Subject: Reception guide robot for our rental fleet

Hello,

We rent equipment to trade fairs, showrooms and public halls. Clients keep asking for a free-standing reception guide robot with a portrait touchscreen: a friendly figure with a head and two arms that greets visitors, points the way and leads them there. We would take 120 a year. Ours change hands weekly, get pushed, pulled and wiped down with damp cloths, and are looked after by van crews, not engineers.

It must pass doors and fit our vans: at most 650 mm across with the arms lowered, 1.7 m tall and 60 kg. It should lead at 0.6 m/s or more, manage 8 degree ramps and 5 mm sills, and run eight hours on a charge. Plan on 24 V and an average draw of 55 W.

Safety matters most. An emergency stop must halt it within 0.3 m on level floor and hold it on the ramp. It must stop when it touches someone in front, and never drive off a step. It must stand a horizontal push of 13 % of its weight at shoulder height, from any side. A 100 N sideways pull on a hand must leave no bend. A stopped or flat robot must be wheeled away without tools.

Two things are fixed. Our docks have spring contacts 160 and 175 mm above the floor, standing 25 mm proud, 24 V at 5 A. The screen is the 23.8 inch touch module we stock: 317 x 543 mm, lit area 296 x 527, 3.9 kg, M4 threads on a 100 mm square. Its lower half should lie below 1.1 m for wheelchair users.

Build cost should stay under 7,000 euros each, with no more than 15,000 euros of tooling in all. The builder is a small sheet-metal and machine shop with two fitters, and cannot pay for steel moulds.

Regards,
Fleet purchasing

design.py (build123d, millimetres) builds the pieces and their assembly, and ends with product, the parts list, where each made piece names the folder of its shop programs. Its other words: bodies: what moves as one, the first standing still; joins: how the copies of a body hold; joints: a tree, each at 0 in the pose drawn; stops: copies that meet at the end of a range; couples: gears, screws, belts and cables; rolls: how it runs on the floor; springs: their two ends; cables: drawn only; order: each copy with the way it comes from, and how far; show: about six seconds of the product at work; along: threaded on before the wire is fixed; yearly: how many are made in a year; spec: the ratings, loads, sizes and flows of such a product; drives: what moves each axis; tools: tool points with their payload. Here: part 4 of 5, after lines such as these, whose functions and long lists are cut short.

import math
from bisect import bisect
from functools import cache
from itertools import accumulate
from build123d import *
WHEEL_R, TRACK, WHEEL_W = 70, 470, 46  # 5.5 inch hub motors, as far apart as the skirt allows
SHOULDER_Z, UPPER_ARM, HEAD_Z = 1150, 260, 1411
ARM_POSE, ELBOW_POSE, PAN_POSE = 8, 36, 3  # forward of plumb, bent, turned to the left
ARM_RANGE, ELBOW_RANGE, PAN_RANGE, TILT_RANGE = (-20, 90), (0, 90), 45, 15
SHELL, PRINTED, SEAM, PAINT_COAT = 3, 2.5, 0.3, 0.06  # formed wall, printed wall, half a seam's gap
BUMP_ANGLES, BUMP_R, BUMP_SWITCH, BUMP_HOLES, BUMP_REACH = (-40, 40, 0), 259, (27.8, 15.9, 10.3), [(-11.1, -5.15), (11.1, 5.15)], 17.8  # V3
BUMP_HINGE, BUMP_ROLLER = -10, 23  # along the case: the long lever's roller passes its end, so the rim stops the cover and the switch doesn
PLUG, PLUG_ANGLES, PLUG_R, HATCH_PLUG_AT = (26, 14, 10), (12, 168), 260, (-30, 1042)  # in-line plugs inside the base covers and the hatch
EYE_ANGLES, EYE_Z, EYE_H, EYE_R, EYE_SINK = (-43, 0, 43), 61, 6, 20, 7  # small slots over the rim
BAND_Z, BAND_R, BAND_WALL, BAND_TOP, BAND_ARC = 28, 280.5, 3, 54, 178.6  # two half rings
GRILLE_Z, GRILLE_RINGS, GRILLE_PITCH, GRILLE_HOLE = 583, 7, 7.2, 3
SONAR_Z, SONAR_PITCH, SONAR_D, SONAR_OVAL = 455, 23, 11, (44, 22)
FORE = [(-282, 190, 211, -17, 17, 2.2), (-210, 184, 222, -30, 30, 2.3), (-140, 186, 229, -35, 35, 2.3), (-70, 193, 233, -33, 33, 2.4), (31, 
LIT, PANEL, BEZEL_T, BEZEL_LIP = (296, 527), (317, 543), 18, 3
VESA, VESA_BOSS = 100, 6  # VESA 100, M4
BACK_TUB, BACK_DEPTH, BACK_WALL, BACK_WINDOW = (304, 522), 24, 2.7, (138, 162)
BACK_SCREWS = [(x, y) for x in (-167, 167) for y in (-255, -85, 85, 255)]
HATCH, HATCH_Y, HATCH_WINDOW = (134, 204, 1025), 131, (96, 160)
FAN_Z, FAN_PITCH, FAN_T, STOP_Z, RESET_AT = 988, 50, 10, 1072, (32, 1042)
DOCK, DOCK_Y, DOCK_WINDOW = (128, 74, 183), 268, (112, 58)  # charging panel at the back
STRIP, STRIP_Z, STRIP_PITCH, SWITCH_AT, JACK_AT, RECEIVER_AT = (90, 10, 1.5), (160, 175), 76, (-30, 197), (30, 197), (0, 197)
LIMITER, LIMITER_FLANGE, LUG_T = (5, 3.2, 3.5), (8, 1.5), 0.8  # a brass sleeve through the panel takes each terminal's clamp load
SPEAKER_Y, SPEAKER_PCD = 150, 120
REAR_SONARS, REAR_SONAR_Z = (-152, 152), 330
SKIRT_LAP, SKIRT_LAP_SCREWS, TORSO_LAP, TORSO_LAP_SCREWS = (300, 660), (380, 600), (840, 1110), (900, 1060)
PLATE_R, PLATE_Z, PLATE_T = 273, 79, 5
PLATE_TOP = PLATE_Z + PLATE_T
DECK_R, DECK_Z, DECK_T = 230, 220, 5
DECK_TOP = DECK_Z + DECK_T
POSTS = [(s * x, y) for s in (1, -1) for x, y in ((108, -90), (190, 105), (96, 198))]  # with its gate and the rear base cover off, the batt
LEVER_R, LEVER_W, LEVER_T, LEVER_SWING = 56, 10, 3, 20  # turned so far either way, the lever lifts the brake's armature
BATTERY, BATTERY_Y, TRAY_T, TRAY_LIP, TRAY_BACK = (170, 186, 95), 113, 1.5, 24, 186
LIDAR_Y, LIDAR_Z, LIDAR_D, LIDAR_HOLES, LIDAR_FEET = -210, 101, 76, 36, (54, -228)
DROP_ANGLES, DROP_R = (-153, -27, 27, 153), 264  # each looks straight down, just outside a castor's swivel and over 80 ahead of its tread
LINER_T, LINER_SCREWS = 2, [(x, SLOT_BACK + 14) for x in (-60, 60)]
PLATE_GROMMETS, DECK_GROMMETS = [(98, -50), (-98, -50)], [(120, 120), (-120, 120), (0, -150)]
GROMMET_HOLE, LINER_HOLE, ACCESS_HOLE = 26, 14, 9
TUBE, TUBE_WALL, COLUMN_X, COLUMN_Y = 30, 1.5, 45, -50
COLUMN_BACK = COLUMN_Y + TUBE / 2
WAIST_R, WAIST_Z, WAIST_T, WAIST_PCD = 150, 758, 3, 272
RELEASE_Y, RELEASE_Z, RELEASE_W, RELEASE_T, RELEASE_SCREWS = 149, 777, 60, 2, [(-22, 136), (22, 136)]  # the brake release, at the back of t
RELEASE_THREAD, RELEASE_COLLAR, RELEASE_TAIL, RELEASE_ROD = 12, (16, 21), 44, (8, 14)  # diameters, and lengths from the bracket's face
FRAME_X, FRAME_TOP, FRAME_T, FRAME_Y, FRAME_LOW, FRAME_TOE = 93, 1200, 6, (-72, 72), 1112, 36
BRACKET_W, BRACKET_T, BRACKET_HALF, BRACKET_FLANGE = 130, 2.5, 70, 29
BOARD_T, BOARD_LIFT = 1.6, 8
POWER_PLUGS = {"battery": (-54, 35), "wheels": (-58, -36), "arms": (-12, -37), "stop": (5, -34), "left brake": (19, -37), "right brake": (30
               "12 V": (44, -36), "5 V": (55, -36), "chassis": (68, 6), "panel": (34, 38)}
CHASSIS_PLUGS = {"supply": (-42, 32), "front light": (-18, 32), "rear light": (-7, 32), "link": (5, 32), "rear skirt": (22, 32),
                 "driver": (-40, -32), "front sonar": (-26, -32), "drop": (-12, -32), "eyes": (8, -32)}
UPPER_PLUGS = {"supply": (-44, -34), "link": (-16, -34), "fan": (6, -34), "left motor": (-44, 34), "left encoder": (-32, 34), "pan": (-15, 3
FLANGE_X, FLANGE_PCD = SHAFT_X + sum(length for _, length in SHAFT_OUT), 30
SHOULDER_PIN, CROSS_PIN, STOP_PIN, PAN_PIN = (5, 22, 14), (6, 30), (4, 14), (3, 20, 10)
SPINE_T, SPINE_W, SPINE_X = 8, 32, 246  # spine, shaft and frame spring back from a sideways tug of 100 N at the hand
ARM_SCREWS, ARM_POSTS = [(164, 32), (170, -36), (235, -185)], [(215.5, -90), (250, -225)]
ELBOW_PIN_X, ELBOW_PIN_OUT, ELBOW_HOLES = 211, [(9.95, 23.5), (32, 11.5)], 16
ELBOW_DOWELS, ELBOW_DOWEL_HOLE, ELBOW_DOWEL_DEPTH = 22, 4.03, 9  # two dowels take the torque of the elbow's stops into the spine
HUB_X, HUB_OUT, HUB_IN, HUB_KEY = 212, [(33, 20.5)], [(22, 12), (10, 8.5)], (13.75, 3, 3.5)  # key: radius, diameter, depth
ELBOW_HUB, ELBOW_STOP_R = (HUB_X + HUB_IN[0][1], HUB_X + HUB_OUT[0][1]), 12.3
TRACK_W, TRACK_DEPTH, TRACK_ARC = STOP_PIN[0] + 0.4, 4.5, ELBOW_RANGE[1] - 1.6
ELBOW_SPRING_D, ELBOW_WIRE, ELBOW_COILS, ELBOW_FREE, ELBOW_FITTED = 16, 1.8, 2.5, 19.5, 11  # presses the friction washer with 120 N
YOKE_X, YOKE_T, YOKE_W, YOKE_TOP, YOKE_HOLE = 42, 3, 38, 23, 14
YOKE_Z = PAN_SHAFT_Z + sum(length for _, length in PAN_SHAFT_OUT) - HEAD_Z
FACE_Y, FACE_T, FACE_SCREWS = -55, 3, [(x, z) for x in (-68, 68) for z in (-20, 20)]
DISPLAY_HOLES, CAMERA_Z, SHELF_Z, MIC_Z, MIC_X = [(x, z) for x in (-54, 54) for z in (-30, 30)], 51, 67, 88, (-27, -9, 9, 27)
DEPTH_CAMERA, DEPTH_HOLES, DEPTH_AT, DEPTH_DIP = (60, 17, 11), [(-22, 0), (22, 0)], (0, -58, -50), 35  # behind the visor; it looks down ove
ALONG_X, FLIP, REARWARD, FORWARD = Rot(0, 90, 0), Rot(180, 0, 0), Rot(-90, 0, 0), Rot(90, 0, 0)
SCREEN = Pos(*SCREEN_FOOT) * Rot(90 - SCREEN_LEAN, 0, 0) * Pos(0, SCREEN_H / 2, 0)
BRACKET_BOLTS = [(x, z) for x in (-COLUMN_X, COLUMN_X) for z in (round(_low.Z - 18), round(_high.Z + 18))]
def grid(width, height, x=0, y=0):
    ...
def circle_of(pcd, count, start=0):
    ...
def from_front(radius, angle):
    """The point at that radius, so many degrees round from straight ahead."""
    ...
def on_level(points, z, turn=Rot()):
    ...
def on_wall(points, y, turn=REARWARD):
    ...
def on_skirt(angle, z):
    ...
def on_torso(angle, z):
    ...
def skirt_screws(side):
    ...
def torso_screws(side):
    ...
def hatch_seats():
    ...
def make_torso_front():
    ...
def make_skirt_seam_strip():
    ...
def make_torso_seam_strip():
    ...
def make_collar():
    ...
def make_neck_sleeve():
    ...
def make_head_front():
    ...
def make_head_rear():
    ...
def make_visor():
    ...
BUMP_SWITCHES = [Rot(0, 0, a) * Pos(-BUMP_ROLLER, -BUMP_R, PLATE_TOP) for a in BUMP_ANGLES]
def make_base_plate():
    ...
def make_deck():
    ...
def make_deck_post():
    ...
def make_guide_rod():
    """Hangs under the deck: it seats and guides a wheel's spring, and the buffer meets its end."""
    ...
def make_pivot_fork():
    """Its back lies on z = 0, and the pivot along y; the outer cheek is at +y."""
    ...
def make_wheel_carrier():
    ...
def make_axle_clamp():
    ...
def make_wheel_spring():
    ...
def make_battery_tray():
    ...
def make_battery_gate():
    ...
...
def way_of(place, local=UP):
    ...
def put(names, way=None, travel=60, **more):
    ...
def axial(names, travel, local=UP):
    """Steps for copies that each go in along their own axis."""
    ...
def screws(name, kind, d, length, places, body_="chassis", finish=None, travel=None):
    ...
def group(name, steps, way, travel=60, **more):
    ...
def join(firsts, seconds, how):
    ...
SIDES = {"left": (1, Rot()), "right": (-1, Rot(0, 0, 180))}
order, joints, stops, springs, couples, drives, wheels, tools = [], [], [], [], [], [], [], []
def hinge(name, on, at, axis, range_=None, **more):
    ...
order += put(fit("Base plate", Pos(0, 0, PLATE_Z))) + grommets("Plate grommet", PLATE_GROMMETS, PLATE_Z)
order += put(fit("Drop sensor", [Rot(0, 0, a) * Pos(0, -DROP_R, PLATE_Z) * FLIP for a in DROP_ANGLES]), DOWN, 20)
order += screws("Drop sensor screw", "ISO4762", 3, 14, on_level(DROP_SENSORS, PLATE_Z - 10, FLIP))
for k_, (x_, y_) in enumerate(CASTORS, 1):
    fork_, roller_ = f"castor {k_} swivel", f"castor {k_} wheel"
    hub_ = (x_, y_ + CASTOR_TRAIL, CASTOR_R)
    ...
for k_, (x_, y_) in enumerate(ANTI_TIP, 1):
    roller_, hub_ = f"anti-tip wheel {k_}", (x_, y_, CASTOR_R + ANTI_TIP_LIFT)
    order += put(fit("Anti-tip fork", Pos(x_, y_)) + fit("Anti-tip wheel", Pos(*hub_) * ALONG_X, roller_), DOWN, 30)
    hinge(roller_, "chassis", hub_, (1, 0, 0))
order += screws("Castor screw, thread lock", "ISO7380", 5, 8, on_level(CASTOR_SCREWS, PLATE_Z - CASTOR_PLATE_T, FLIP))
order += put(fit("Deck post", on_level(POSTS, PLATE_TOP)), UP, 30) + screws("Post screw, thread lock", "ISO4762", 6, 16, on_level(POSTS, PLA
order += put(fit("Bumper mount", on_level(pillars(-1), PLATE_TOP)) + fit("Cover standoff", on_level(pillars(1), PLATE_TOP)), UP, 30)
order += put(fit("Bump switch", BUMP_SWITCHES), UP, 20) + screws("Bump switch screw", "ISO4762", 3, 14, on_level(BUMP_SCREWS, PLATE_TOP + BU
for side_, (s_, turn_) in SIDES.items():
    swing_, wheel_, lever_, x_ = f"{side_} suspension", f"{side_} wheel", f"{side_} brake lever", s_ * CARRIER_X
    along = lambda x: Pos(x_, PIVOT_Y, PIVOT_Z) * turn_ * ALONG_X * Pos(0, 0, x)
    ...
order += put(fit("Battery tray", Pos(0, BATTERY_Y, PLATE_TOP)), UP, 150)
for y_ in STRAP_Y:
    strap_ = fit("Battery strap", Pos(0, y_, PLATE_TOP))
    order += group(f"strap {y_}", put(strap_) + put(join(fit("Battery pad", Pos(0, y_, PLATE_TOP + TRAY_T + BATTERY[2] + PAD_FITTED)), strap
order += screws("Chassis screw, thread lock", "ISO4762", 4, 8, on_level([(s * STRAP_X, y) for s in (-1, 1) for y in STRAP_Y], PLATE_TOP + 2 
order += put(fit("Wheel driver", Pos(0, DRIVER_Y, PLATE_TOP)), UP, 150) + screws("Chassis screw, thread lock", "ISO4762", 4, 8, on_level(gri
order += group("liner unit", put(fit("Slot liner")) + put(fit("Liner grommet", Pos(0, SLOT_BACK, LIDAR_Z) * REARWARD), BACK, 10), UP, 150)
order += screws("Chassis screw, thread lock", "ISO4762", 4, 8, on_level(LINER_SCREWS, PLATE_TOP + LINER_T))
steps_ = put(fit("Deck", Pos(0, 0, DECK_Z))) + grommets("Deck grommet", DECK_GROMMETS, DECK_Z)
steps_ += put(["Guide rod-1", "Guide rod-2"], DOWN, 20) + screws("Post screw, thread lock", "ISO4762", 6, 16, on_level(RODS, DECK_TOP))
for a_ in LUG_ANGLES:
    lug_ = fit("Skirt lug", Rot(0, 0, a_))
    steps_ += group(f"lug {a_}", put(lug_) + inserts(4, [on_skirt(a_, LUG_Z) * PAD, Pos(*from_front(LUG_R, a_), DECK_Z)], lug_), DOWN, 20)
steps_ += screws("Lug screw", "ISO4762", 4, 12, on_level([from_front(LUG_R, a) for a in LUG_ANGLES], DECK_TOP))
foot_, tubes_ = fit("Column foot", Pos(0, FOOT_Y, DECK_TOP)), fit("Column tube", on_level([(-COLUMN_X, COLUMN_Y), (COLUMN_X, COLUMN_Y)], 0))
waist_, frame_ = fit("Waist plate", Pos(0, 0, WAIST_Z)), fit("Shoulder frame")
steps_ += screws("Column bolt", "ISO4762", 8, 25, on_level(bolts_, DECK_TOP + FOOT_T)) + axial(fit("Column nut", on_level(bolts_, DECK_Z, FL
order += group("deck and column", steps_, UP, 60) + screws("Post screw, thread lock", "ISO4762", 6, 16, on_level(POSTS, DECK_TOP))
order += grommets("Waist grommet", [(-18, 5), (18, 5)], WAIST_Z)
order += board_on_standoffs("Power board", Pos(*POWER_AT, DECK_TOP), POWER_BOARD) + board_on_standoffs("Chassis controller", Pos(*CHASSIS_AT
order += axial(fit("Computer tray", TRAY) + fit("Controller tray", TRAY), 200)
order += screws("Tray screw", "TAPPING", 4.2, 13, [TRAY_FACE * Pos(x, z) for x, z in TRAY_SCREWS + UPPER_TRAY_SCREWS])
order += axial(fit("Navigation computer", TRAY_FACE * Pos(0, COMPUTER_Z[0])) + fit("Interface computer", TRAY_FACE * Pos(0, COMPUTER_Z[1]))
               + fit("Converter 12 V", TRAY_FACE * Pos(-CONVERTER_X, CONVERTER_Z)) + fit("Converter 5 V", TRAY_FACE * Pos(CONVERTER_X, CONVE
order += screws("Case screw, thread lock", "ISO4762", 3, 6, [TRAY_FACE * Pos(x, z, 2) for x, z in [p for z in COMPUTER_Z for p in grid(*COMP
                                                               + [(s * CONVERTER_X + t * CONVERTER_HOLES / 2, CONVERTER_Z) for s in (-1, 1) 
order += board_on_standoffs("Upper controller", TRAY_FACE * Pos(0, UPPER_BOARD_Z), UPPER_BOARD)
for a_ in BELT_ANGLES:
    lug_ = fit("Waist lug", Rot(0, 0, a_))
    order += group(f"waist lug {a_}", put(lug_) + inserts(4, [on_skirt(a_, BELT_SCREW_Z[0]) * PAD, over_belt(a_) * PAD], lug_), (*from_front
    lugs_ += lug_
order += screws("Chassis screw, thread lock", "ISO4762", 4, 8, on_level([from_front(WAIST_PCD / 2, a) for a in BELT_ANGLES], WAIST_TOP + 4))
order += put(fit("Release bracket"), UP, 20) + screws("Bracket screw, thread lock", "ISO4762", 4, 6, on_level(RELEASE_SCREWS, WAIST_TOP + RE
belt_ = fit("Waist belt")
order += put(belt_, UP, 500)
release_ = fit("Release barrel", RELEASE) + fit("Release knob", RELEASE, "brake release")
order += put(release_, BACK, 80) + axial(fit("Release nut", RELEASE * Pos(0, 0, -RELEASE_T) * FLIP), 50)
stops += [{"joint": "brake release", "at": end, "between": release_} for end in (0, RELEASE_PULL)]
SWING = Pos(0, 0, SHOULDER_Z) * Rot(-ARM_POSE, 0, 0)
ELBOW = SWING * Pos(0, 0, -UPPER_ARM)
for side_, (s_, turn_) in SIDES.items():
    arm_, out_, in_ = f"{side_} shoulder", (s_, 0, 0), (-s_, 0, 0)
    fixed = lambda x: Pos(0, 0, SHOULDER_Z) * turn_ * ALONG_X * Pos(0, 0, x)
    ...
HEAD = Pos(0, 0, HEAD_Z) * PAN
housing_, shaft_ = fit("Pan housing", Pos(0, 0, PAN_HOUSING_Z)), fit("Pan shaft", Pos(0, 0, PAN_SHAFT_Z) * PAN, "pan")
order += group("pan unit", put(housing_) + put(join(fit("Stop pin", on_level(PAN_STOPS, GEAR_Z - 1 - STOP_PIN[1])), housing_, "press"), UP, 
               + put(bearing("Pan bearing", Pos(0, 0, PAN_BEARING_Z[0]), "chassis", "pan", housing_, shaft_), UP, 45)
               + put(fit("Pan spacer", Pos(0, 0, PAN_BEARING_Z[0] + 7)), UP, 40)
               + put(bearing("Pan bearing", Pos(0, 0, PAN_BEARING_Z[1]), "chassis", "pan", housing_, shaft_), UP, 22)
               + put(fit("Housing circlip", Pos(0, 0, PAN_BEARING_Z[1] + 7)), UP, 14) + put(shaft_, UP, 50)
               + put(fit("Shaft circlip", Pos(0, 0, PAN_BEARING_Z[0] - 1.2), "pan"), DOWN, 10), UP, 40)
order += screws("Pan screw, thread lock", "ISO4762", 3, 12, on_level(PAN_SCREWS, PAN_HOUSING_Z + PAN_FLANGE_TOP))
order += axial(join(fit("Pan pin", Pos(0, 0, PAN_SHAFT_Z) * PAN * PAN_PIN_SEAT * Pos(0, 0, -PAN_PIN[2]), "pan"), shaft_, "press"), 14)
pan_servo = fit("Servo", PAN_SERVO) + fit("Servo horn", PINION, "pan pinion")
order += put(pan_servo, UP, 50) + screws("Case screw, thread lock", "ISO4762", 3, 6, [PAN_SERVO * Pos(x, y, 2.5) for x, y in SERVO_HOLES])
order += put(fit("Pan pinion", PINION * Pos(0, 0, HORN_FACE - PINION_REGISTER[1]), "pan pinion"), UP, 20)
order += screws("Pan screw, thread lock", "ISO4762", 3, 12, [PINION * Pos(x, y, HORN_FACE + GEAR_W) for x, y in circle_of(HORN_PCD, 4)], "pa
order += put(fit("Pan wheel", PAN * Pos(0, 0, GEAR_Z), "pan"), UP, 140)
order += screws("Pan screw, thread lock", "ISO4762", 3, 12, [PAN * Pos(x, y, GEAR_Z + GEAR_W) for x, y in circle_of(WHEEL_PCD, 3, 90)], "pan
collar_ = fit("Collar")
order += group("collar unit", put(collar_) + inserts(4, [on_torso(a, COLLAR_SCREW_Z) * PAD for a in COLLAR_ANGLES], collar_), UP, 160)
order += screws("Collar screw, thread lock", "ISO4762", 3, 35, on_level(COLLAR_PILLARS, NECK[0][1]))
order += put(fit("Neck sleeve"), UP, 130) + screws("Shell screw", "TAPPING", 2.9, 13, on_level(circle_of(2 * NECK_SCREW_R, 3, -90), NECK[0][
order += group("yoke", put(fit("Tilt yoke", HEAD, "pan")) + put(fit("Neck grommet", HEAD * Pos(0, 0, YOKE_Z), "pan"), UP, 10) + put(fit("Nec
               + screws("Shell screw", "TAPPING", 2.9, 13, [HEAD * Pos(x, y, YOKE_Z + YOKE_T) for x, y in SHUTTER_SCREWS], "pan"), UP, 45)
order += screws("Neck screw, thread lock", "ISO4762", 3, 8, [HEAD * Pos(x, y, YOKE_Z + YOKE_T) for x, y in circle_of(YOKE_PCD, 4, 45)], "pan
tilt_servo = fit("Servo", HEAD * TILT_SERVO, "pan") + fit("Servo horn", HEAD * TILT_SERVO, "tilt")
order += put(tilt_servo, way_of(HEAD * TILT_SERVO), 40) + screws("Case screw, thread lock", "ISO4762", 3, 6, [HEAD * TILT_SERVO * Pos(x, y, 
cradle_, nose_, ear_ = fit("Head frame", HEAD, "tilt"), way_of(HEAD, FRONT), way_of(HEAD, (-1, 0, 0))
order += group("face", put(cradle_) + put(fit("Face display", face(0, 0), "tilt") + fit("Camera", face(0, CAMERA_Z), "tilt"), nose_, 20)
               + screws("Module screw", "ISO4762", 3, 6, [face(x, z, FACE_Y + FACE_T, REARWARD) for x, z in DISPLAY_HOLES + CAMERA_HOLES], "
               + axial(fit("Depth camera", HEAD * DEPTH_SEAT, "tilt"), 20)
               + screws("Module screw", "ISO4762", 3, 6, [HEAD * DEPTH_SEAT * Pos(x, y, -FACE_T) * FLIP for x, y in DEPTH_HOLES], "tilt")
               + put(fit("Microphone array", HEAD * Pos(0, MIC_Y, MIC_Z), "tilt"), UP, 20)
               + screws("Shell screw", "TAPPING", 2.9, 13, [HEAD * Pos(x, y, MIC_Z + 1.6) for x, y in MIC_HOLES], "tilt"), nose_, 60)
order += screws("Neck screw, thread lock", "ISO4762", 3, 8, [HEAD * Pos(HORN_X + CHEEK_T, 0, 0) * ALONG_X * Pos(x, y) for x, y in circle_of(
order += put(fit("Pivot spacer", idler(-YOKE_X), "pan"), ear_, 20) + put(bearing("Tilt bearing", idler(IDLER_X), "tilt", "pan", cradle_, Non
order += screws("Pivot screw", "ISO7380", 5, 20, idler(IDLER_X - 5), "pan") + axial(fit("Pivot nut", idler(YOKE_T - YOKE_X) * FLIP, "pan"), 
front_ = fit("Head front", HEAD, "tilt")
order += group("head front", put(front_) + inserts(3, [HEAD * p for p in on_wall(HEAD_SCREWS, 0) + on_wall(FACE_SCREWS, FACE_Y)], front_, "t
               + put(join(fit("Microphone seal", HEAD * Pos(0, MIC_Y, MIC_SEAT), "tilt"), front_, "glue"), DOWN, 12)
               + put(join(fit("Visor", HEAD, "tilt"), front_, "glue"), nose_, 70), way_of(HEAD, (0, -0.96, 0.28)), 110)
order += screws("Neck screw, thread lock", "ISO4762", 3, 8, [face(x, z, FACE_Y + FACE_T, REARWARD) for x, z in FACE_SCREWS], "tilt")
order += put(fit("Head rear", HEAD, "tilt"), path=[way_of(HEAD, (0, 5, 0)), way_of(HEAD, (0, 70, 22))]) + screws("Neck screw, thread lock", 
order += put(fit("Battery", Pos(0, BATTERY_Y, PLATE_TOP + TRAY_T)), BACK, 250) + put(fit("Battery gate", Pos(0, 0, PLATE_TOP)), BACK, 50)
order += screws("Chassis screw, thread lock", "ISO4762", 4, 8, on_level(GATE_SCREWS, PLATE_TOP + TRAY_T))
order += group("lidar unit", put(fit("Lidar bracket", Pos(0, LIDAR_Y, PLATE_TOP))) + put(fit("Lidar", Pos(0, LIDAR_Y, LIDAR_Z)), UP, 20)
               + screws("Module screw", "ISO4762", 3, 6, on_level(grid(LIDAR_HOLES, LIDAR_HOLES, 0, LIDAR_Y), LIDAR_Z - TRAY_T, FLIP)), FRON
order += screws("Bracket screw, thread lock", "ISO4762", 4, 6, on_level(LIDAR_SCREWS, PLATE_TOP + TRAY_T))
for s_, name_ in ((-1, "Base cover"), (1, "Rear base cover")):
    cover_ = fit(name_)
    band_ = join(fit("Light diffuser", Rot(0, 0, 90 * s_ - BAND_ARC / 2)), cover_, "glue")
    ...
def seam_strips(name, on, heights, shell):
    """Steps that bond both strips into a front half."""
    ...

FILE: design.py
for s_, half_, turn_ in ((-1, "front", Rot()), (1, "rear", Rot(0, 0, 180))):
    out_, in_ = (0, s_, 0), (0, -s_, 0)
    skirt_, torso_ = fit(f"Skirt {half_}"), fit(f"Torso {half_}")
    bezel_, cone_ = join(fit("Sonar bezel", turn_), skirt_, "glue"), turn_ * Pos(0, -SPEAKER_Y, GRILLE_Z) * REARWARD
    steps_ = (put(skirt_) + put(join(fit("Speaker ring", turn_), skirt_, "glue") + bezel_, in_, 200)
              + put(fit("Speaker", cone_) + join(fit("Sonar pair", turn_ * Pos(0, SONAR_BACK, SONAR_Z) * REARWARD), bezel_, "glue"), in_, 200)
              + screws("Shell screw", "TAPPING", 2.9, 13, [cone_ * Pos(x, y, 2) for x, y in circle_of(SPEAKER_PCD, 4, 45)])
              + put(join(fit("Left trim line", turn_), skirt_, "glue"), way_of(turn_, (0.8, -0.6, 0)), 60)
              + put(join(fit("Right trim line", turn_), skirt_, "glue"), way_of(turn_, (-0.8, -0.6, 0)), 60))
    back_ = put(torso_)
    if s_ < 0:
        steps_ += seam_strips("Skirt seam strip", on_skirt, SKIRT_LAP_SCREWS, skirt_)
        back_ += seam_strips("Torso seam strip", on_torso, TORSO_LAP_SCREWS, torso_)
    else:
        terminals_ = [(s * STRIP_PITCH / 2, z) for s in (-1, 1) for z in STRIP_Z]
        strip_y, flange_y = DOCK_Y - SHELL + LIMITER[2], DOCK_Y - SHELL - LIMITER_FLANGE[1]
        washers_ = [Pos(x, flange_y - LUG_T * (x > 0), z) * FORWARD for x, z in terminals_]
        plate_ = join(fit("Charging panel"), skirt_, "glue")
        panel_ = (put(plate_) + put(join(fit("Dock receiver", on_wall([RECEIVER_AT], DOCK_Y)), plate_, "glue"), BACK, 20)
                  + put(fit("Main switch", on_wall([SWITCH_AT], DOCK_Y)) + fit("Charging socket", on_wall([JACK_AT], DOCK_Y)), BACK, 30)
                  + axial(fit("Switch nut", on_wall([SWITCH_AT], DOCK_Y - SHELL, FORWARD)) + fit("Socket nut", on_wall([JACK_AT], DOCK_Y - SHELL, FORWARD)), 40)
                  + put(join(fit("Terminal sleeve", on_wall(terminals_, DOCK_Y - SHELL)), plate_, "glue"), FRONT, 40)
                  + put(fit("Charging strip", on_wall([(0, z) for z in STRIP_Z], strip_y)), BACK, 20)
                  + screws("Terminal screw", "ISO7380", 3, 12, on_wall(terminals_, strip_y + STRIP[2]))
                  + axial(fit("Ring lug", on_wall(terminals_[2:], flange_y, FORWARD)), 40) + axial(fit("Terminal washer", washers_), 40)
                  + axial(fit("Terminal nut", [w * Pos(0, 0, 0.5) for w in washers_]), 40))  # strip, sleeve, lug and spring washer: no plastic is clamped
        steps_ += group("charging unit", panel_, BACK, 50) + axial(join(fit("Rear sonar", [on_skirt(a, REAR_SONAR_Z) for a in REAR_SONARS]), skirt_, "glue"), 30)
        fan_y = HATCH_Y - PRINTED - 8
        back_ += put(join(fit("Hatch frame"), torso_, "glue"), in_, 130)
        back_ += group("hatch", put(fit("Rear hatch")) + put(fit("Stop button", on_wall([(0, STOP_Z)], HATCH_Y)), BACK, 60)
                       + put(fit("Reset button", on_wall([RESET_AT], HATCH_Y)), BACK, 30) + axial(fit("Reset button nut", on_wall([RESET_AT], HATCH_Y - PRINTED, FORWARD)), 40)
                       + axial(fit("Stop button nut", on_wall([(0, STOP_Z)], HATCH_Y - PRINTED, FORWARD)), 55) + axial(fit("Fan", on_wall([(0, FAN_Z)], fan_y, FORWARD)), 50)
                       + axial(join(fit("Cover plug", on_wall([HATCH_PLUG_AT], HATCH_Y - PRINTED, FORWARD * Rot(0, 0, 90))), ["Rear hatch-1"], "glue"), 50)
                       + screws("Fan screw", "TAPPING", 2.9, 19, on_wall(grid(FAN_PITCH, FAN_PITCH, 0, FAN_Z), fan_y - FAN_T, FORWARD)), BACK, 60)
        back_ += screws("Hatch screw", "TAPPING", 2.9, 16, hatch_seats())
    order += group(f"{half_} skirt", steps_, out_, 300) + screws("Cover screw", "ISO7380", 4, 10, skirt_screws(s_), finish=WHITE)
    order += group(f"{half_} torso", back_, out_, 200) + screws("Cover screw", "ISO7380", 4, 10, torso_screws(s_), finish=WHITE)
    if s_ < 0:
        order += put(join(fit("Screen cowl", SCREEN), torso_, "glue"), FRONT, 50)
        behind_, bracket_ = way_of(SCREEN, DOWN), fit("Screen bracket")
        nuts_ = join(fit("Clinch nut", on_wall(BRACKET_BOLTS, COLUMN_Y - TUBE / 2 - BRACKET_T, FORWARD)), bracket_, "press")
        order += group("screen", put(fit("Screen bezel", SCREEN)) + put(fit("Touch panel", SCREEN), behind_, 30)
                       + put(fit("Screen back", SCREEN * Pos(0, 0, -BEZEL_T) * FLIP), behind_, 30)
                       + screws("Shell screw", "TAPPING", 2.9, 13, [SCREEN * p for p in on_level(BACK_SCREWS, -BEZEL_T - BACK_WALL, FLIP)])
                       + group("bracket", put(bracket_) + axial(nuts_, 12), BACK, 60)
                       + screws("Chassis screw, thread lock", "ISO4762", 4, 8, [VESA_SEAT * Pos(x, y) for x, y in grid(VESA, VESA)]), FRONT, 200)
        order += axial(fit("Bolt sleeve", on_wall(BRACKET_BOLTS, COLUMN_BACK + TUBE_WALL - TUBE)), 35)
        order += screws("Bracket bolt", "ISO4762", 6, 40, on_wall(BRACKET_BOLTS, COLUMN_BACK + TUBE_WALL))

# ---------------------------------------------------------------- arms
for k_, (side_, (s_, turn_)) in enumerate(SIDES.items(), 1):
    arm_, fore_, out_, in_ = f"{side_} shoulder", f"{side_} elbow", (s_, 0, 0), (-s_, 0, 0)
    pin = lambda x: ELBOW * turn_ * ALONG_X * Pos(0, 0, x)
    spine_, near_, far_ = fit("Arm spine", SWING * turn_, arm_), *ELBOW_HUB
    bent_ = ELBOW * Rot(-ELBOW_POSE, 0, 0) * turn_
    hand_, friction_ = fit("Forearm", bent_, fore_), fit("Friction washer", pin(far_), arm_)
    hub_ = join(fit("Elbow hub", bent_ * ALONG_X * Pos(0, 0, HUB_X), fore_), hand_, "glue")
    tools.append({"on": hand_[0], "at": [round(v, 1) for v in (bent_ * Pos(sum(FORE[0][1:3]) / 2, 0, FORE[0][0])).position], "payload_kg": 0})  # it only points
    pivot_, coil_ = fit("Elbow pin", pin(ELBOW_PIN_X), arm_), fit("Elbow spring", pin(ELBOW_PIN_X), arm_)
    springs.append({"copy": coil_[0], "from": [arm_, list(pin(ELBOW_PIN_X).position)], "to": [fore_, list(pin(ELBOW_PIN_X + ELBOW_FITTED).position)]})
    peg_ = join(fit("Stop pin", pin(far_ - TRACK_DEPTH + 0.5) * Pos(*elbow_stop(s_)), arm_), pivot_, "press")
    dowels_ = join(fit("Dowel", [pin(SPINE_X - ELBOW_DOWEL_DEPTH) * Pos(x, y) for x, y in circle_of(ELBOW_DOWELS, 2)], arm_), pivot_, "press")
    stops += [{"joint": fore_, "at": a - ELBOW_POSE, "between": hub_ + peg_} for a in ELBOW_RANGE]
    order += group(f"{side_} arm", put(spine_) + group(f"{side_} elbow pin", put(pivot_) + put(peg_, in_, 20) + put(dowels_, out_, 15), in_, 20)
                   + screws("Spine screw, thread lock", "ISO4762", 4, 14, [pin(SPINE_X + SPINE_T) * Pos(x, y) for x, y in circle_of(ELBOW_HOLES, 2, 90)], arm_)
                   + put(friction_, in_, 30) + group(f"{side_} forearm", put(hand_) + put(hub_, out_, 25), in_, 50) + put(fit("Thrust washer", pin(near_ - 2), fore_), in_, 30)
                   + put(coil_, in_, 35) + put(fit("End washer", pin(ELBOW_PIN_X - 1.5), arm_), in_, 30)
                   + screws("Elbow screw, thread lock", "ISO7380", 5, 16, pin(ELBOW_PIN_X - 1.5) * FLIP, arm_)
                   + put(join(fit("Elbow plug", pin(203.5), fore_), hand_, "press"), in_, 20), out_, 60)
    order += screws("Spine screw, thread lock", "ISO4762", 4, 14, [SWING * turn_ * ALONG_X * Pos(x, y, FLANGE_X + SPINE_T) for x, y in circle_of(FLANGE_PCD, 4, 45)], arm_)
    halves_ = [join(fit(f"{side_.title()} arm {half}", SWING, arm_), spine_, "clamp") for half in ("front", "rear")]
    order += put(halves_[0], way_of(SWING, FRONT), 70) + put(halves_[1], way_of(SWING, BACK), 70)
    order += screws("Shell screw", "TAPPING", 2.9, 13, [SWING * p for p in on_wall([(s_ * x, z) for x, z in ARM_SCREWS], 3)], arm_)
    hinge(fore_, arm_, pin(far_).position, (-1, 0, 0), [a - ELBOW_POSE for a in ELBOW_RANGE], holds_by=friction_ + hub_)

# ================================================================ harness
# Rails
#   24 V, 20 A fuse: battery, with a 25 A fuse in its case > power board. Dock strips and socket charge it at 5 A, switched on or off, each through its own diode
#     and a 7.5 A fuse; so the strips are dead off the dock.
#   24 V auxiliary: 7.5 A fuse > main switch > both converters; 2 A fuse > chassis controller and stop circuit.
#   24 V run rail: contact of the brake release > stop button > reset button, bridged by the self-holding relay K3 > coils of K1, K2 and K4, and both wheel brakes. Pressing
#     the stop button, switching off or losing the battery cuts the drives and applies the brakes; nothing starts again before the reset button is pressed.
#   24 V motor rail, 16 A: K1 and K2 in series > wheel driver; 5 A fuse > upper controller. For 0.2 s before K2 closes, the rail charges through K1, a 0.35 A PTC fuse, K4
#     and 10 ohm. So two contacts open every way to the motors, and the fuse keeps the resistor under its 5 W.
#   12 V, 10 A converter: both computers and the touch panel. 5 V, 5 A converter: the computers' USB ports.
# Loads and inputs
#   hub motors, Hall sensors and encoders: wheel driver, 10 A each, by the axle cables; the driver draws 11 A at most, and makes ordinary stops at 1 m/s2.
#   bump switches: the wheel driver's two stop inputs, one for the left switch, and one for the right and the middle one in series; an open contact or a broken lead stops it, and lets it only back away.
#   wheel brakes, 5 W each: run rail and a transistor on the power board, by which the chassis controller releases them while it drives.
#     2 x 4 N m stop it from 0.7 m/s in 0.2 m, and hold it on 10 degrees where the tyres grip with 0.5. The knob at the back of the belt, pulled and twisted,
#     holds both off without power and opens the run rail, so that it can be wheeled away by the waist.
#   shoulder gearmotors: a DRV8871 each on the upper controller, 2 A; their ring encoders: its analogue inputs.
#   pan and tilt servos: a 12 V, 2 A converter each and the serial bus of the upper controller; fan: its 12 V.
#   sonars, infrared and drop sensors, dock receiver, light strips: chassis controller. It also reads the battery's volts, the run and motor rails (a welded
#     K1 shows there) and both charging inlets, and keeps the brakes on while the cord is in.
#   lidar and depth camera: navigation computer, USB. With the head level and ahead, the camera sees table tops, and the floor from 0.8 m before the castors; only over floor
#     that it has seen does the robot go 0.7 m/s (0.32 m to stop). Elsewhere and in reverse it goes 0.2 m/s, and stops 40 after a drop sensor has lost the floor.
#   touch panel, speakers, face display, camera and microphones: interface computer.
# On each board, only plugs that carry the same circuit are alike. Each cover's leads have a loop that lets it stand 300 off; hatch and base covers then unplug at the cover.
# A run with several cores is drawn as one cable, without its ties and the plug housings on the boards
cables = []


def cable(d, colour, *points):
    """points: (x, y, z) on the chassis, or (body, (x, y, z))."""
    spots = [(p[0], Vector(p[1])) if isinstance(p[0], str) else ("chassis", Vector(p)) for p in points]
    legs = [(b[1] - a[1]).normalized() for a, b in zip(spots, spots[1:])]
    ways = [legs[0], *((a + b).normalized() for a, b in zip(legs, legs[1:])), legs[-1]]
    cables.append({"d": d, "finish": f"{colour} rubber", "through": [[on, [round(v, 1) for v in p], [round(v, 3) for v in w]] for (on, p), w in zip(spots, ways)]})


def pair(d, colours, apart, *points):
    """Two cores side by side, so far apart."""
    for colour, side in zip(colours, (-0.5, 0.5)):
        cable(d, colour, *[tuple(Vector(p) + Vector(apart) * side) for p in points])


def lead(board, pin, dx=0, rise=24):
    """Out of a plug, square to its board."""
    return [tuple((board * Pos(pin[0] + dx, pin[1], BOARD_T + z)).position) for z in (0, rise)]


def power(plug, dx=0, dy=0):
    x, y = POWER_PLUGS[plug]
    return lead(AT["Power board"][0], (x, y + dy), dx)


def chassis(plug, dx=0):
    return lead(AT["Chassis controller"][0], CHASSIS_PLUGS[plug], dx, 18)


def upper(plug, dx=0):
    return lead(AT["Upper controller"][0], UPPER_PLUGS[plug], dx, 18)


def down_deck(k, dx, dy):
    return [(DECK_GROMMETS[k][0] + dx, DECK_GROMMETS[k][1] + dy, z) for z in (DECK_TOP + 14, DECK_Z - 10)]


def up_waist(x, y):
    return [(x, y, WAIST_Z - 25), (x, y, WAIST_Z + 25)]


def in_head(x, y, z, on="tilt"):
    return on, tuple((HEAD * Pos(x, y, z)).position)


def at_plug(k, x, y=0, z=5):
    return tuple((AT["Cover plug"][k] * Pos(x, y, z)).position)

def at_switch(k, dz=0):
    """The back of a bump switch; its two terminals lie 1 above and below."""
    return tuple((BUMP_SWITCHES[k] * Pos(0, BUMP_SWITCH[1] / 2, 5 + dz)).position)


def bump_run(side, dz=0):
    """From a stop input of the wheel driver, and forward under the slot liner."""
    return [(side * x, y, z + dz) for x, y, z in ((61, -64, 102), (78, -70, 102), (94, -92, 98), (102, -112, 96), (135, -155, 92))]


def under_lidar(dz):
    """To the middle switch, between the legs of the lidar's bracket, which slides out over it."""
    return [*[(x, y, PLATE_TOP + 5 + dz) for x, y in ((-118, -174), (-45, -174), (-BUMP_ROLLER, -192))], at_switch(2, dz)]


def rear_loop(k):
    """Slack over the power board, and down through the deck's notch; k counts the leads that lie side by side."""
    return [(x + 4.5 * k, y, z) for x, y, z in ((42, 150, 330), (30, 120, 400), (10, 120, 440), (-12, 145, 400), (-14, 185, 310), (-12, 208, 255), (-10, 216, 222))]


# Battery, switch and charging
for colour_, dx_ in (("black", 0), ("red", 7.2)):
    cable(4, colour_, *power("battery", dx_), (dx_ - 44, 200, 278), (dx_ - 33, 212, 255), (dx_ - 30, 214, 215), (dx_ - 34, 226, 180), (dx_ - 50, 224, 160), (dx_ - 58, BATTERY_Y + BATTERY[1] / 2, 156))
cable(2.5, "green", *power("battery"), (-72, 194, 272), (-90, 198, 252), (*POSTS[-1], DECK_TOP + 6))  # the frame's one tie to the battery's minus
for k_, (colour_, z_) in enumerate((("black", STRIP_Z[0]), ("red", STRIP_Z[1]))):
    cable(2.5, colour_, *power("panel", 4.2 - 4.2 * k_, -5.5 * k_), *rear_loop(k_), (-4 + 4 * k_, 228, z_ + 14), (-2, 246, z_ + 2), (10, flange_y - 3, z_), (STRIP_PITCH / 2 - 13, flange_y - 1.9, z_))
    cable(2.5, colour_, *power("panel", 8.4 - 8.4 * k_), *rear_loop(4 + k_), (20 + 3 * k_, 232, 203), (JACK_AT[0] - 1.5 + 3 * k_, 244, JACK_AT[1]), (JACK_AT[0] - 1.5 + 3 * k_, DOCK_Y - 13, JACK_AT[1]))
    cable(2.5, "red", *power("panel", 4.2 + 4.2 * k_, -5.5), *rear_loop(2 + k_), (-12 + 5 * k_, 230, 203), (SWITCH_AT[0] - 2 + 8 * k_, 240, SWITCH_AT[1]), (SWITCH_AT[0] - 4 + 8 * k_, DOCK_Y - 18, SWITCH_AT[1]))

# Wheels and brakes
cable(6, "red", *power("wheels", 3.6), (-80, 108, 278), (-114, 112, 262), *down_deck(1, 0, -4), (-116, 95, 172), (-112, 30, 145), (-92, -22, 118), (-61, -32, 104))
for k_, (side_, (s_, _)) in enumerate(SIDES.items()):
    swing_ = f"{side_} suspension"
    cable(6, "black", (s_ * 61, -52, 104), (s_ * 82, -52, 106), (s_ * 98, -51, 88), (s_ * 98, -50, 68), (s_ * 104, -38, 48), (s_ * 120, -14, 46),
          (swing_, (s_ * (AXLE_END - 20), 0, WHEEL_R - 6)), (swing_, (s_ * AXLE_END, 0, WHEEL_R)))
    cable(3, "black", *power(f"{side_} brake", 1.25), (s_ * 60, 92, 284), (s_ * 112, 112, 266), *down_deck(k_, 5, 4), (s_ * 140, 110, 160), (s_ * 165, 85, 112),
          (swing_, (s_ * 192, 54, 102)), (swing_, (s_ * (BRAKE_X - 6.5), 33, WHEEL_R + 19)))
    cable(4, "black", ("brake release", (s_ * 2, RELEASE_Y - RELEASE_ROD[1], RELEASE_Z)), (s_ * 2, RELEASE_Y - RELEASE_TAIL, RELEASE_Z), (s_ * 2, 98, RELEASE_Z), (s_ * 14, 70, 772),
          (s_ * 36, 54, 740), (s_ * 70, 48, 640), (s_ * 98, 84, 400), (s_ * 120 - 4, 122, 290), *down_deck(k_, -4, 5), (s_ * 138, 112, 168), (s_ * 178, 84, 138),
          *[(swing_, (s_ * BRAKE_X, LEVER_STOP + y, WHEEL_R + LEVER_R)) for y in (22, 6)], (f"{side_} brake lever", (s_ * BRAKE_X, LEVER_W / 2, WHEEL_R + LEVER_R)))
pair(1.5, ("yellow", "yellow"), (0, 0, 2), *bump_run(1), at_switch(1))
cable(1.5, "yellow", *bump_run(-1, 1), at_switch(0, 1))
cable(1.5, "yellow", at_switch(0, -1), (-160, -170, PLATE_TOP + 4), *under_lidar(-1))
cable(1.5, "yellow", *bump_run(-1, -1), *under_lidar(1))
cable(3, "grey", *chassis("driver", 2.5), (-20, -30, 268), (-8, -90, 258), (-5, -124, 256), *down_deck(2, -5, 0), (-12, -125, 185), (-24, -62, 150), (-24.4, -50, 116))

# Lidar, floor sensors and light strips
cable(4, "black", (0, LIDAR_Y + LIDAR_D / 2, 107), (0, -145, 103), (0, -110, 101), (0, -94, 112), (0, -94, 150), (0, -130, 182), *down_deck(2, 0, -5)[::-1],
      (-30, -135, 272), (-100, -85, 315), (-120, -50, 342), (-118, -18, 356), (-98, -10, 360), (-75, -10, 360))
# The front cover's loop lies on the plate behind the lidar, and the rear cover's beside the battery
front_loop_ = [(86, -104, 104), (78, -122, 93), (45, -126, 88), (-90, -126, 88), (-112, -143, 88), (-90, -160, 88), (40, -162, 88), (68, -180, 92), (70, -212, 100), (54, -234, 107)]
side_loop_ = [(122, 112, 185), (126, 70, 160), (126, 10, 140), (126, -8, 115), (126, 14, 92), (127, 44, 88), (128, 120, 88), (128, 190, 90), (122, 222, 96), (95, 234, 102), (60, 230, 108)]
cable(3, "grey", *chassis("eyes", 5), (10, -45, 262), (8, -120, 254), *down_deck(2, 6, 0), (30, -120, 180), (78, -94, 140), *front_loop_, at_plug(0, 0, -7, 7))
pair(1.5, ("blue", "black"), (0, 0, 1.6), *chassis("front light", 1.25), (-14, 10, 268), (2, -45, 256), (2, -120, 250), *down_deck(2, 2, 5), (26, -116, 178), (74, -92, 136),
     *[(x, y, z + 3.2) for x, y, z in front_loop_], at_plug(0, 0, -7, 3.5))
pair(1.5, ("blue", "black"), (1.6, 0, 0), *chassis("rear light", 1.25), (20, 70, 285), (100, 104, 272), *down_deck(0, -4, -4), *side_loop_, at_plug(1, 0, -7))
cable(2.5, "grey", at_plug(0, -13, -3), (24, -257, 107), (10, -263, 96), (8, -266, 82), (8, -271, EYE_Z + 8))
for k_, s_ in enumerate((-1, 1)):
    pair(1.5, ("blue", "black"), (1.6, 0, 0), at_plug(k_, s_ * 13, 3), (26, s_ * 262, 106), (15, s_ * 265, 94), (14, s_ * 265, 80), (21, s_ * 266, 66), (28, s_ * 274, 60),
         (30, s_ * 275, BAND_TOP))
    cable(2, "grey", (s_ * 15, -271.5, EYE_Z + 3), *[(*from_front(273, s_ * a), EYE_Z + 4) for a in (10, 18, 26, 34)], (*from_front(272, s_ * 39.8), EYE_Z + 3))
    tip = lambda angle: tuple((Rot(0, 0, s_ * angle) * Pos(0, 6 - DROP_R, PLATE_Z - 5)).position)
    down_ = [*chassis("drop", 5 + 2 * s_), (-3 + 2 * s_, -45, 250), (-3 + 2 * s_, -120, 246), *down_deck(2, -2 + 2 * s_, 7), (s_ * 30, -108, 176), (s_ * 80, -72, 134), (s_ * 98, -57, 100), (s_ * 98, -57, 72)]
    cable(2, "grey", *down_, (s_ * 90, -74, 68), (s_ * 92, -112, 74), (s_ * 100, -160, 75), (s_ * 104, -200, 75), (s_ * 110, -217, 75), tip(DROP_ANGLES[2]))
    cable(2, "grey", *down_, (s_ * 84, -56, 64), (s_ * 84, -24, 72), (s_ * 106, 60, 75), (s_ * 108, 130, 75), (s_ * 109, 192, 75), (s_ * 111, 215, 75), tip(DROP_ANGLES[3]))

# Sonars, dock receiver and speakers
cable(2.5, "grey", *chassis("front sonar", 2), (-50, -22, 262), (-84, -55, 258), (-130, -70, 300), (-120, -90, 440), (-80, -110, 330), (-40, -140, 420), (0, -158, SONAR_Z), (0, SONAR_BACK + 6, SONAR_Z))
slack_ = [(70, 60, 300), (120, 60, 420), (110, 80, 470), (95, 105, 400), (70, 140, 300)]
cable(2.5, "grey", *chassis("rear skirt", 5), *slack_, (45, 160, 400), (10, 155, SONAR_Z - 4), (0, -SONAR_BACK - 6, SONAR_Z))
cable(2, "grey", *chassis("rear skirt", 12.5), *slack_, (56, 185, 292), (30, 210, 255), (22, 216, 222), (6, 236, 204), (RECEIVER_AT[0], DOCK_Y - 12, RECEIVER_AT[1]))
for k_, a_ in enumerate(REAR_SONARS):
    cable(2.5, "grey", *chassis("rear skirt", 7.5 + 2.5 * k_), *slack_, *[tuple((on_skirt(a_, REAR_SONAR_Z) * Pos(0, 0, z)).position) for z in (-50, -18)])
pair(1.5, ("red", "black"), (0, 0, 2), (-75, -18, 520), (-100, -20, 522), (-115, -40, 500), (-120, -50, 380), (-112, -75, 500), (-75, -100, 570), (-35, -115, GRILLE_Z))
pair(1.5, ("red", "black"), (0, 0, 2), (-60, -5, 530), (-60, 25, 530), (-85, 45, 380), (-80, 80, 500), (-58, 100, 570), (-35, 115, GRILLE_Z))

# Converters and computers
cable(4, "grey", *power("chassis"), (72, 130, 284), (55, 90, 284), (-25, 66, 282), *chassis("supply", 7.5)[::-1])
for plug_, s_ in (("12 V", 1), ("5 V", -1)):
    cable(4, "red", *power(plug_), (s_ * 40, 70, 340), (s_ * 60, 32, 480), (s_ * 60, -8, 568), (s_ * 60, -16, 590))
    cable(3, "yellow", (s_ * 44, -18, 590), (s_ * 44, -18, 570), (s_ * 44, -18, 550))
    cable(3, "yellow", (s_ * 34, -16, 590), (s_ * 34, -6, 568), (s_ * 34, 10, 535), (s_ * 34, 10, 465), (s_ * 34, -8, 432), (s_ * 34, -12, 412))
cable(5, "blue", (0, -18, 450), (0, -18, 431), (0, -18, 412))
cable(3, "grey", *chassis("link", 3), (8, 25, 285), (8, -8, 292), (8, -12, 308))

# Trunk, up behind the column
cable(4, "red", *power("arms"), (12, 70, 340), (18, 28, 480), (21, 14, 670), *up_waist(23, 6), (38, 12, 870), *upper("supply")[::-1])
cable(3, "grey", (10, -14, 550), (10, -10, 575), (12, 0, 670), *up_waist(17, 0), (15, 8, 870), *upper("link")[::-1])
cable(7, "black", (-8, -18, 550), (-8, -16, 580), (-14, -4, 680), *up_waist(-16, 1), (-20, 4, 830), (-45, 10, 868), (-85, 12, 866), (-105, 8, 828), (-85, -2, 790), (-48, -14, 788),
      (-16, -22, 815), (-4, -40, 860), (0, -58, 902), (0, -90, 944), tuple((VESA_SEAT * Pos(0, 0, 25)).position), tuple((VESA_SEAT * Pos(0, 0, -BRACKET_T)).position))
for side_, (s_, _) in SIDES.items():
    cable(3, "red", *upper(f"{side_} motor"), (s_ * 32, 6, 1015), (s_ * 25, 0, 1035), (s_ * 25, 0, SHOULDER_Z - 95))
    cable(2.5, "grey", *upper(f"{side_} encoder"), (s_ * 50, 22, 1030), (s_ * 78, 12, 1095), (s_ * 83, 9, 1118), (s_ * 83, 8, SHOULDER_Z - 18))
cable(3, "black", *upper("pan"), (8, 30, 1030), (10, 45, 1120), (10, 45, FRAME_TOP - 27))

# Stop circuit and fan: their loops hang behind the column, and end in the hatch's plug
cable(4.5, "yellow", *power("stop", 1.5, -1.5), (3, 75, 345), (8, 34, 480), (13, 18, 670), *up_waist(15, 11), (18, 32, 900), (24, 44, 985), (40, 54, 1005), (54, 62, 980), (56, 74, 865),
      (34, 84, 838), (10, 86, 868), (-22, 84, 1005), (-30, 98, 1042), at_plug(2, 6, 0, PLUG[2]))
pair(2, ("yellow", "yellow"), (0, 2.7, 0), up_waist(15, 11)[1], (20, 22, 802), (30, 60, 802), (26, 100, 786), (5.3, RELEASE_Y - RELEASE_TAIL + 8, RELEASE_Z))
pair(1.5, ("red", "black"), (2, 0, 0), *upper("fan", 1.25), (-12, 30, 926), (-28, 42, 985), (-44, 46, 1000), (-58, 50, 975), (-66, 58, 850), (-66, 74, 826), (-62, 90, 850), (-42, 88, 995),
     (-34, 100, 1030), at_plug(2, -6, 4, PLUG[2]))
pair(1.5, ("red", "black"), (0, 2, 0), at_plug(2, -13), (-33, 122, 1023), (-39, 118, 1012), (-37, 116, 1003), (-30, 115, FAN_Z + 12))
pair(2, ("yellow", "yellow"), (2.7, 0, 0), at_plug(2, 13), (-30, 118, 1066), (-26, 96, STOP_Z), (-20, 74, STOP_Z + 4), (-6, 70, STOP_Z + 2), (0, HATCH_Y - 45, STOP_Z))
pair(2, ("yellow", "yellow"), (0, 0, 2.7), at_plug(2, 0, -7), (-6, 118, RESET_AT[1]), (14, 100, RESET_AT[1]), (28, 100, RESET_AT[1]), (RESET_AT[0], HATCH_Y - 18, RESET_AT[1]))

# Through the hollow pan shaft, with a slack loop round the tilt axis
cable(3, "black", *upper("tilt"), (2, 8, 1030), (0, 3, 1100), (0, 3, 1170), ("pan", (0, 3, 1300)), in_head(0, 3, YOKE_Z + 4, "pan"), in_head(10, 2, -46, "pan"), in_head(24, 0, -30, "pan"))
cable(4.5, "black", (-18, -10, 550), (-16, 2, 580), (-18, 12, 680), *up_waist(-21, 10), (-16, 26, 900), (-4, 22, 1010), (0, -2.5, 1090), (0, -2.5, 1170), ("pan", (0, -2.5, 1300)),
      in_head(0, -2.5, YOKE_Z + 4, "pan"), in_head(-8, 4, -38, "pan"), in_head(-14, 16, -8, "pan"), in_head(-12, -6, 14), in_head(-6, -34, 2), in_head(-5, FACE_Y, 0))
cable(3, "blue", (-54, -8, 412), (-54, -2, 432), (-52, 14, 470), (-46, 16, 560), (-20, 14, 680), *up_waist(-14, 10), (-10, 22, 900), (4, 16, 1010), (3.6, 1, 1090), (3.6, 1, 1170), ("pan", (3.6, 1, 1300)),
      in_head(3.6, 1, YOKE_Z + 4, "pan"), in_head(0, 8, -38, "pan"), in_head(-4, 18, -10, "pan"), in_head(-4, -4, 8), in_head(6, -32, -16), in_head(30, -40, -42),
      in_head(42, -54, -50), in_head(*(DEPTH_SEAT * Pos(DEPTH_CAMERA[0] / 2, 0, 5)).position))
cable(2, "black", in_head(8, FACE_Y, 8), in_head(8, -42, 14), in_head(2, -40, 44), in_head(0, FACE_Y, CAMERA_Z))
cable(2, "black", in_head(14, FACE_Y, 8), in_head(18, -40, 16), in_head(30, -22, 52), in_head(31, -16, MIC_Z))


if __name__ == "__main__":
    assembly = Compound(children=[
        AT["Base plate"][0] * make_base_plate(),  # Base plate-1
        *[place * make_grommet(PLATE_T) for place in AT["Plate grommet"]],  # Plate grommet
        *[place * make_castor_plate() for place in AT["Castor plate"]],  # Castor plate
        *[place * make_castor_fork() for place in AT["Castor fork"]],  # Castor fork
        *[place * make_castor_wheel() for place in AT["Castor wheel"]],  # Castor wheel
        *[place * make_anti_tip_fork() for place in AT["Anti-tip fork"]],  # Anti-tip fork
        *[place * make_castor_wheel() for place in AT["Anti-tip wheel"]],  # Anti-tip wheel
        *[place * make_screw("ISO7380", 5, 8) for place in AT["Castor screw, thread lock"]],  # Castor screw, thread lock
        *[place * make_drop_sensor() for place in AT["Drop sensor"]],  # Drop sensor
        *[place * make_screw("ISO4762", 3, 14) for place in AT["Drop sensor screw"]],  # Drop sensor screw
        *[place * make_deck_post() for place in AT["Deck post"]],  # Deck post
        *[place * make_screw("ISO4762", 6, 16) for place in AT["Post screw, thread lock"]],  # Post screw, thread lock
        *[place * make_standoff(4, 7, 30, 6) for place in AT["Cover standoff"]],  # Cover standoff
        *[place * make_bumper_mount() for place in AT["Bumper mount"]],  # Bumper mount
        *[place * make_bump_switch() for place in AT["Bump switch"]],  # Bump switch
        *[place * make_screw("ISO4762", 3, 14) for place in AT["Bump switch screw"]],  # Bump switch screw
        *[place * make_wheel_carrier() for place in AT["Wheel carrier"]],  # Wheel carrier
        *[place * make_guide_rod() for place in AT["Guide rod"]],  # Guide rod
        *[place * make_pivot_fork() for place in AT["Pivot fork"]],  # Pivot fork
        *[place * make_dowel(*STOP_PIN) for place in AT["Dowel"]],  # Dowel
        *[place * make_screw("ISO4762", 6, 12) for place in AT["Fork screw, thread lock"]],  # Fork screw, thread lock
        *[place * make_pivot_sleeve() for place in AT["Pivot sleeve"]],  # Pivot sleeve
        *[place * make_screw("ISO4762", 8, 55) for place in AT["Fork bolt"]],  # Fork bolt
        *[place * make_lock_nut(8, 13, 6.8, 9.2) for place in AT["Fork nut"]],  # Fork nut
        *[place * make_carrier_bush() for place in AT["Carrier bush"]],  # Carrier bush
        *[place * make_buffer() for place in AT["Buffer"]],  # Buffer
        *[place * make_hub_stator() for place in AT["Hub motor stator"]],  # Hub motor stator
        *[place * make_hub_rotor() for place in AT["Hub motor rotor"]],  # Hub motor rotor
        *[place * make_tyre() for place in AT["Tyre"]],  # Tyre
        *[place * make_wheel_brake() for place in AT["Wheel brake"]],  # Wheel brake
        *[place * make_brake_lever() for place in AT["Brake lever"]],  # Brake lever
        *[place * make_axle_clamp() for place in AT["Axle clamp"]],  # Axle clamp
        *[place * make_screw("ISO4762", 6, 20) for place in AT["Axle screw, thread lock"]],  # Axle screw, thread lock
        *[place * make_wheel_spring() for place in AT["Wheel spring"]],  # Wheel spring
        AT["Battery tray"][0] * make_battery_tray(),  # Battery tray-1
        AT["Battery"][0] * make_battery(),  # Battery-1
        AT["Battery gate"][0] * make_battery_gate(),  # Battery gate-1
        *[place * make_battery_strap() for place in AT["Battery strap"]],  # Battery strap
        *[place * make_battery_pad() for place in AT["Battery pad"]],  # Battery pad
        *[place * make_screw("ISO4762", 4, 8) for place in AT["Chassis screw, thread lock"]],  # Chassis screw, thread lock
        AT["Wheel driver"][0] * make_wheel_driver(),  # Wheel driver-1
        AT["Lidar bracket"][0] * make_lidar_bracket(),  # Lidar bracket-1
        AT["Lidar"][0] * make_lidar(),  # Lidar-1
        *[place * make_screw("ISO4762", 3, 6) for place in AT["Module screw"]],  # Module screw
        AT["Base cover"][0] * make_base_cover(),  # Base cover-1
        AT["Rear base cover"][0] * make_rear_base_cover(),  # Rear base cover-1
        *[place * make_light_diffuser() for place in AT["Light diffuser"]],  # Light diffuser
        *[place * make_light_strip() for place in AT["Light strip"]],  # Light strip
        *[place * make_infrared_sensor() for place in AT["Infrared sensor"]],  # Infrared sensor
        *[place * make_cover_plug() for place in AT["Cover plug"]],  # Cover plug
        *[place * make_screw("ISO7380", 4, 10) for place in AT["Cover screw"]],  # Cover screw
        AT["Slot liner"][0] * make_slot_liner(),  # Slot liner-1
        AT["Liner grommet"][0] * make_grommet(LINER_T, LINER_HOLE),  # Liner grommet-1
        AT["Deck"][0] * make_deck(),  # Deck-1
        *[place * make_grommet(DECK_T) for place in AT["Deck grommet"]],  # Deck grommet
        *[place * make_skirt_lug() for place in AT["Skirt lug"]],  # Skirt lug
        *[place * make_ring(5, 4, 6, -6) for place in AT["Insert M4"]],  # Insert M4
        *[place * make_screw("ISO4762", 4, 12) for place in AT["Lug screw"]],  # Lug screw
        AT["Column foot"][0] * make_column_foot(),  # Column foot-1
        *[place * make_column_tube() for place in AT["Column tube"]],  # Column tube
        AT["Waist plate"][0] * make_waist_plate(),  # Waist plate-1
        AT["Shoulder frame"][0] * make_shoulder_frame(),  # Shoulder frame-1
        *[place * make_screw("ISO4762", 8, 25) for place in AT["Column bolt"]],  # Column bolt
        *[place * make_lock_nut(8, 13, 6.8, 9.2) for place in AT["Column nut"]],  # Column nut
        *[place * make_grommet(WAIST_T) for place in AT["Waist grommet"]],  # Waist grommet
        *[place * make_standoff(3, 5, BOARD_LIFT, 5) for place in AT["Board standoff"]],  # Board standoff
        AT["Power board"][0] * make_power_board(),  # Power board-1
        *[place * make_screw("ISO4762", 3, 6) for place in AT["Board screw"]],  # Board screw
        AT["Chassis controller"][0] * make_chassis_controller(),  # Chassis controller-1
        AT["Computer tray"][0] * make_computer_tray(),  # Computer tray-1
        AT["Controller tray"][0] * make_controller_tray(),  # Controller tray-1
        *[place * make_screw("TAPPING", 4.2, 13) for place in AT["Tray screw"]],  # Tray screw
        AT["Navigation computer"][0] * make_navigation_computer(),  # Navigation computer-1
        AT["Interface computer"][0] * make_interface_computer(),  # Interface computer-1
        AT["Converter 12 V"][0] * make_converter(),  # Converter 12 V-1
        AT["Converter 5 V"][0] * make_converter(),  # Converter 5 V-1
        *[place * make_screw("ISO4762", 3, 6) for place in AT["Case screw, thread lock"]],  # Case screw, thread lock
        AT["Upper controller"][0] * make_upper_controller(),  # Upper controller-1
        *[place * make_waist_lug() for place in AT["Waist lug"]],  # Waist lug
        AT["Waist belt"][0] * make_waist_belt(),  # Waist belt-1
        AT["Release bracket"][0] * make_release_bracket(),  # Release bracket-1
        *[place * make_screw("ISO4762", 4, 6) for place in AT["Bracket screw, thread lock"]],  # Bracket screw, thread lock
        AT["Release barrel"][0] * make_release_barrel(),  # Release barrel-1
        AT["Release knob"][0] * make_release_knob(),  # Release knob-1
        AT["Release nut"][0] * make_nut(RELEASE_THREAD, 15, 3),  # Release nut-1
        *[place * make_gearmotor() for place in AT["Shoulder gearmotor"]],  # Shoulder gearmotor
        *[place * make_gearmotor_shaft() for place in AT["Gearmotor shaft"]],  # Gearmotor shaft
        *[place * make_motor_plate() for place in AT["Motor plate"]],  # Motor plate
        *[place * make_screw("ISO4762", 4, 10) for place in AT["Drive screw, thread lock"]],  # Drive screw, thread lock
        *[place * make_slip_coupling() for place in AT["Slip coupling"]],  # Slip coupling
        *[place * make_pin(4, 8, -8) for place in AT["Set screw, thread lock"]],  # Set screw, thread lock
        *[place * make_standoff(4, 7, 40, 6) for place in AT["Motor standoff"]],  # Motor standoff
        *[place * make_shoulder_housing() for place in AT["Shoulder housing"]],  # Shoulder housing
        *[place * make_shoulder_shaft() for place in AT["Shoulder shaft"]],  # Shoulder shaft
        *[place * make_dowel(*SHOULDER_PIN[:2]) for place in AT["Shoulder stop pin"]],  # Shoulder stop pin
        *[place * make_encoder_head() for place in AT["Encoder head"]],  # Encoder head

        *[place * make_ring(20, 12.05, 5) for place in AT["Encoder ring"]],  # Encoder ring
        *[place * make_outer_ring(17.1, 28, 8) for place in AT["Shoulder bearing outer ring"]],  # Shoulder bearing outer ring
        *[place * make_inner_ring(12, 17.1, 8) for place in AT["Shoulder bearing inner ring"]],  # Shoulder bearing inner ring
        *[place * make_shoulder_spacer() for place in AT["Shoulder spacer"]],  # Shoulder spacer
        *[place * make_dowel(*CROSS_PIN) for place in AT["Cross pin"]],  # Cross pin
        *[place * make_clip(18.5, 9, 1.1, 7.6) for place in AT["Shaft clip"]],  # Shaft clip
        *[place * make_screw("ISO7380", 3, 12) for place in AT["Encoder screw"]],  # Encoder screw
        *[place * make_screw("ISO4762", 4, 20) for place in AT["Housing screw, thread lock"]],  # Housing screw, thread lock
        AT["Pan housing"][0] * make_pan_housing(),  # Pan housing-1
        AT["Pan shaft"][0] * make_pan_shaft(),  # Pan shaft-1
        *[place * make_dowel(*STOP_PIN) for place in AT["Stop pin"]],  # Stop pin
        *[place * make_outer_ring(28.8, 37, 7) for place in AT["Pan bearing outer ring"]],  # Pan bearing outer ring
        *[place * make_inner_ring(25, 28.8, 7) for place in AT["Pan bearing inner ring"]],  # Pan bearing inner ring
        AT["Pan spacer"][0] * make_pan_spacer(),  # Pan spacer-1
        AT["Housing circlip"][0] * make_clip(39, 33, 1.5, 5),  # Housing circlip-1
        AT["Shaft circlip"][0] * make_clip(29, 23.9, 1.2, 3),  # Shaft circlip-1
        *[place * make_screw("ISO4762", 3, 12) for place in AT["Pan screw, thread lock"]],  # Pan screw, thread lock
        AT["Pan pin"][0] * make_dowel(*PAN_PIN[:2]),  # Pan pin-1
        *[place * make_servo() for place in AT["Servo"]],  # Servo
        *[place * make_servo_horn() for place in AT["Servo horn"]],  # Servo horn
        AT["Pan pinion"][0] * make_pan_pinion(),  # Pan pinion-1
        AT["Pan wheel"][0] * make_pan_wheel(),  # Pan wheel-1
        AT["Collar"][0] * make_collar(),  # Collar-1
        *[place * make_screw("ISO4762", 3, 35) for place in AT["Collar screw, thread lock"]],  # Collar screw, thread lock
        AT["Neck sleeve"][0] * make_neck_sleeve(),  # Neck sleeve-1
        *[place * make_screw("TAPPING", 2.9, 13) for place in AT["Shell screw"]],  # Shell screw
        AT["Tilt yoke"][0] * make_tilt_yoke(),  # Tilt yoke-1
        AT["Neck grommet"][0] * make_grommet(YOKE_T, YOKE_HOLE, 1.2),  # Neck grommet-1
        AT["Neck shutter"][0] * make_neck_shutter(),  # Neck shutter-1
        *[place * make_screw("ISO4762", 3, 8) for place in AT["Neck screw, thread lock"]],  # Neck screw, thread lock
        AT["Head frame"][0] * make_head_frame(),  # Head frame-1
        AT["Face display"][0] * make_face_display(),  # Face display-1
        AT["Camera"][0] * make_camera(),  # Camera-1
        AT["Depth camera"][0] * make_depth_camera(),  # Depth camera-1
        AT["Microphone array"][0] * make_microphone_array(),  # Microphone array-1
        AT["Microphone seal"][0] * make_microphone_seal(),  # Microphone seal-1
        AT["Pivot spacer"][0] * make_ring(8, 5.3, 3),  # Pivot spacer-1
        AT["Tilt bearing outer ring"][0] * make_outer_ring(8.5, 16, 5),  # Tilt bearing outer ring-1
        AT["Tilt bearing inner ring"][0] * make_inner_ring(5, 8.5, 5),  # Tilt bearing inner ring-1
        AT["Pivot screw"][0] * make_screw("ISO7380", 5, 20),  # Pivot screw-1
        AT["Pivot nut"][0] * make_lock_nut(5, 8, 4.7, 6.2),  # Pivot nut-1
        AT["Head front"][0] * make_head_front(),  # Head front-1
        *[place * make_ring(4, 3, 5, -5) for place in AT["Insert M3"]],  # Insert M3
        AT["Visor"][0] * make_visor(),  # Visor-1
        AT["Head rear"][0] * make_head_rear(),  # Head rear-1
        AT["Skirt front"][0] * make_skirt_front(),  # Skirt front-1
        AT["Torso front"][0] * make_torso_front(),  # Torso front-1
        *[place * make_skirt_seam_strip() for place in AT["Skirt seam strip"]],  # Skirt seam strip
        *[place * make_torso_seam_strip() for place in AT["Torso seam strip"]],  # Torso seam strip
        *[place * make_sonar_bezel() for place in AT["Sonar bezel"]],  # Sonar bezel
        *[place * make_speaker_ring() for place in AT["Speaker ring"]],  # Speaker ring
        *[place * make_speaker() for place in AT["Speaker"]],  # Speaker
        *[place * make_sonar_pair() for place in AT["Sonar pair"]],  # Sonar pair
        *[place * make_left_trim_line() for place in AT["Left trim line"]],  # Left trim line
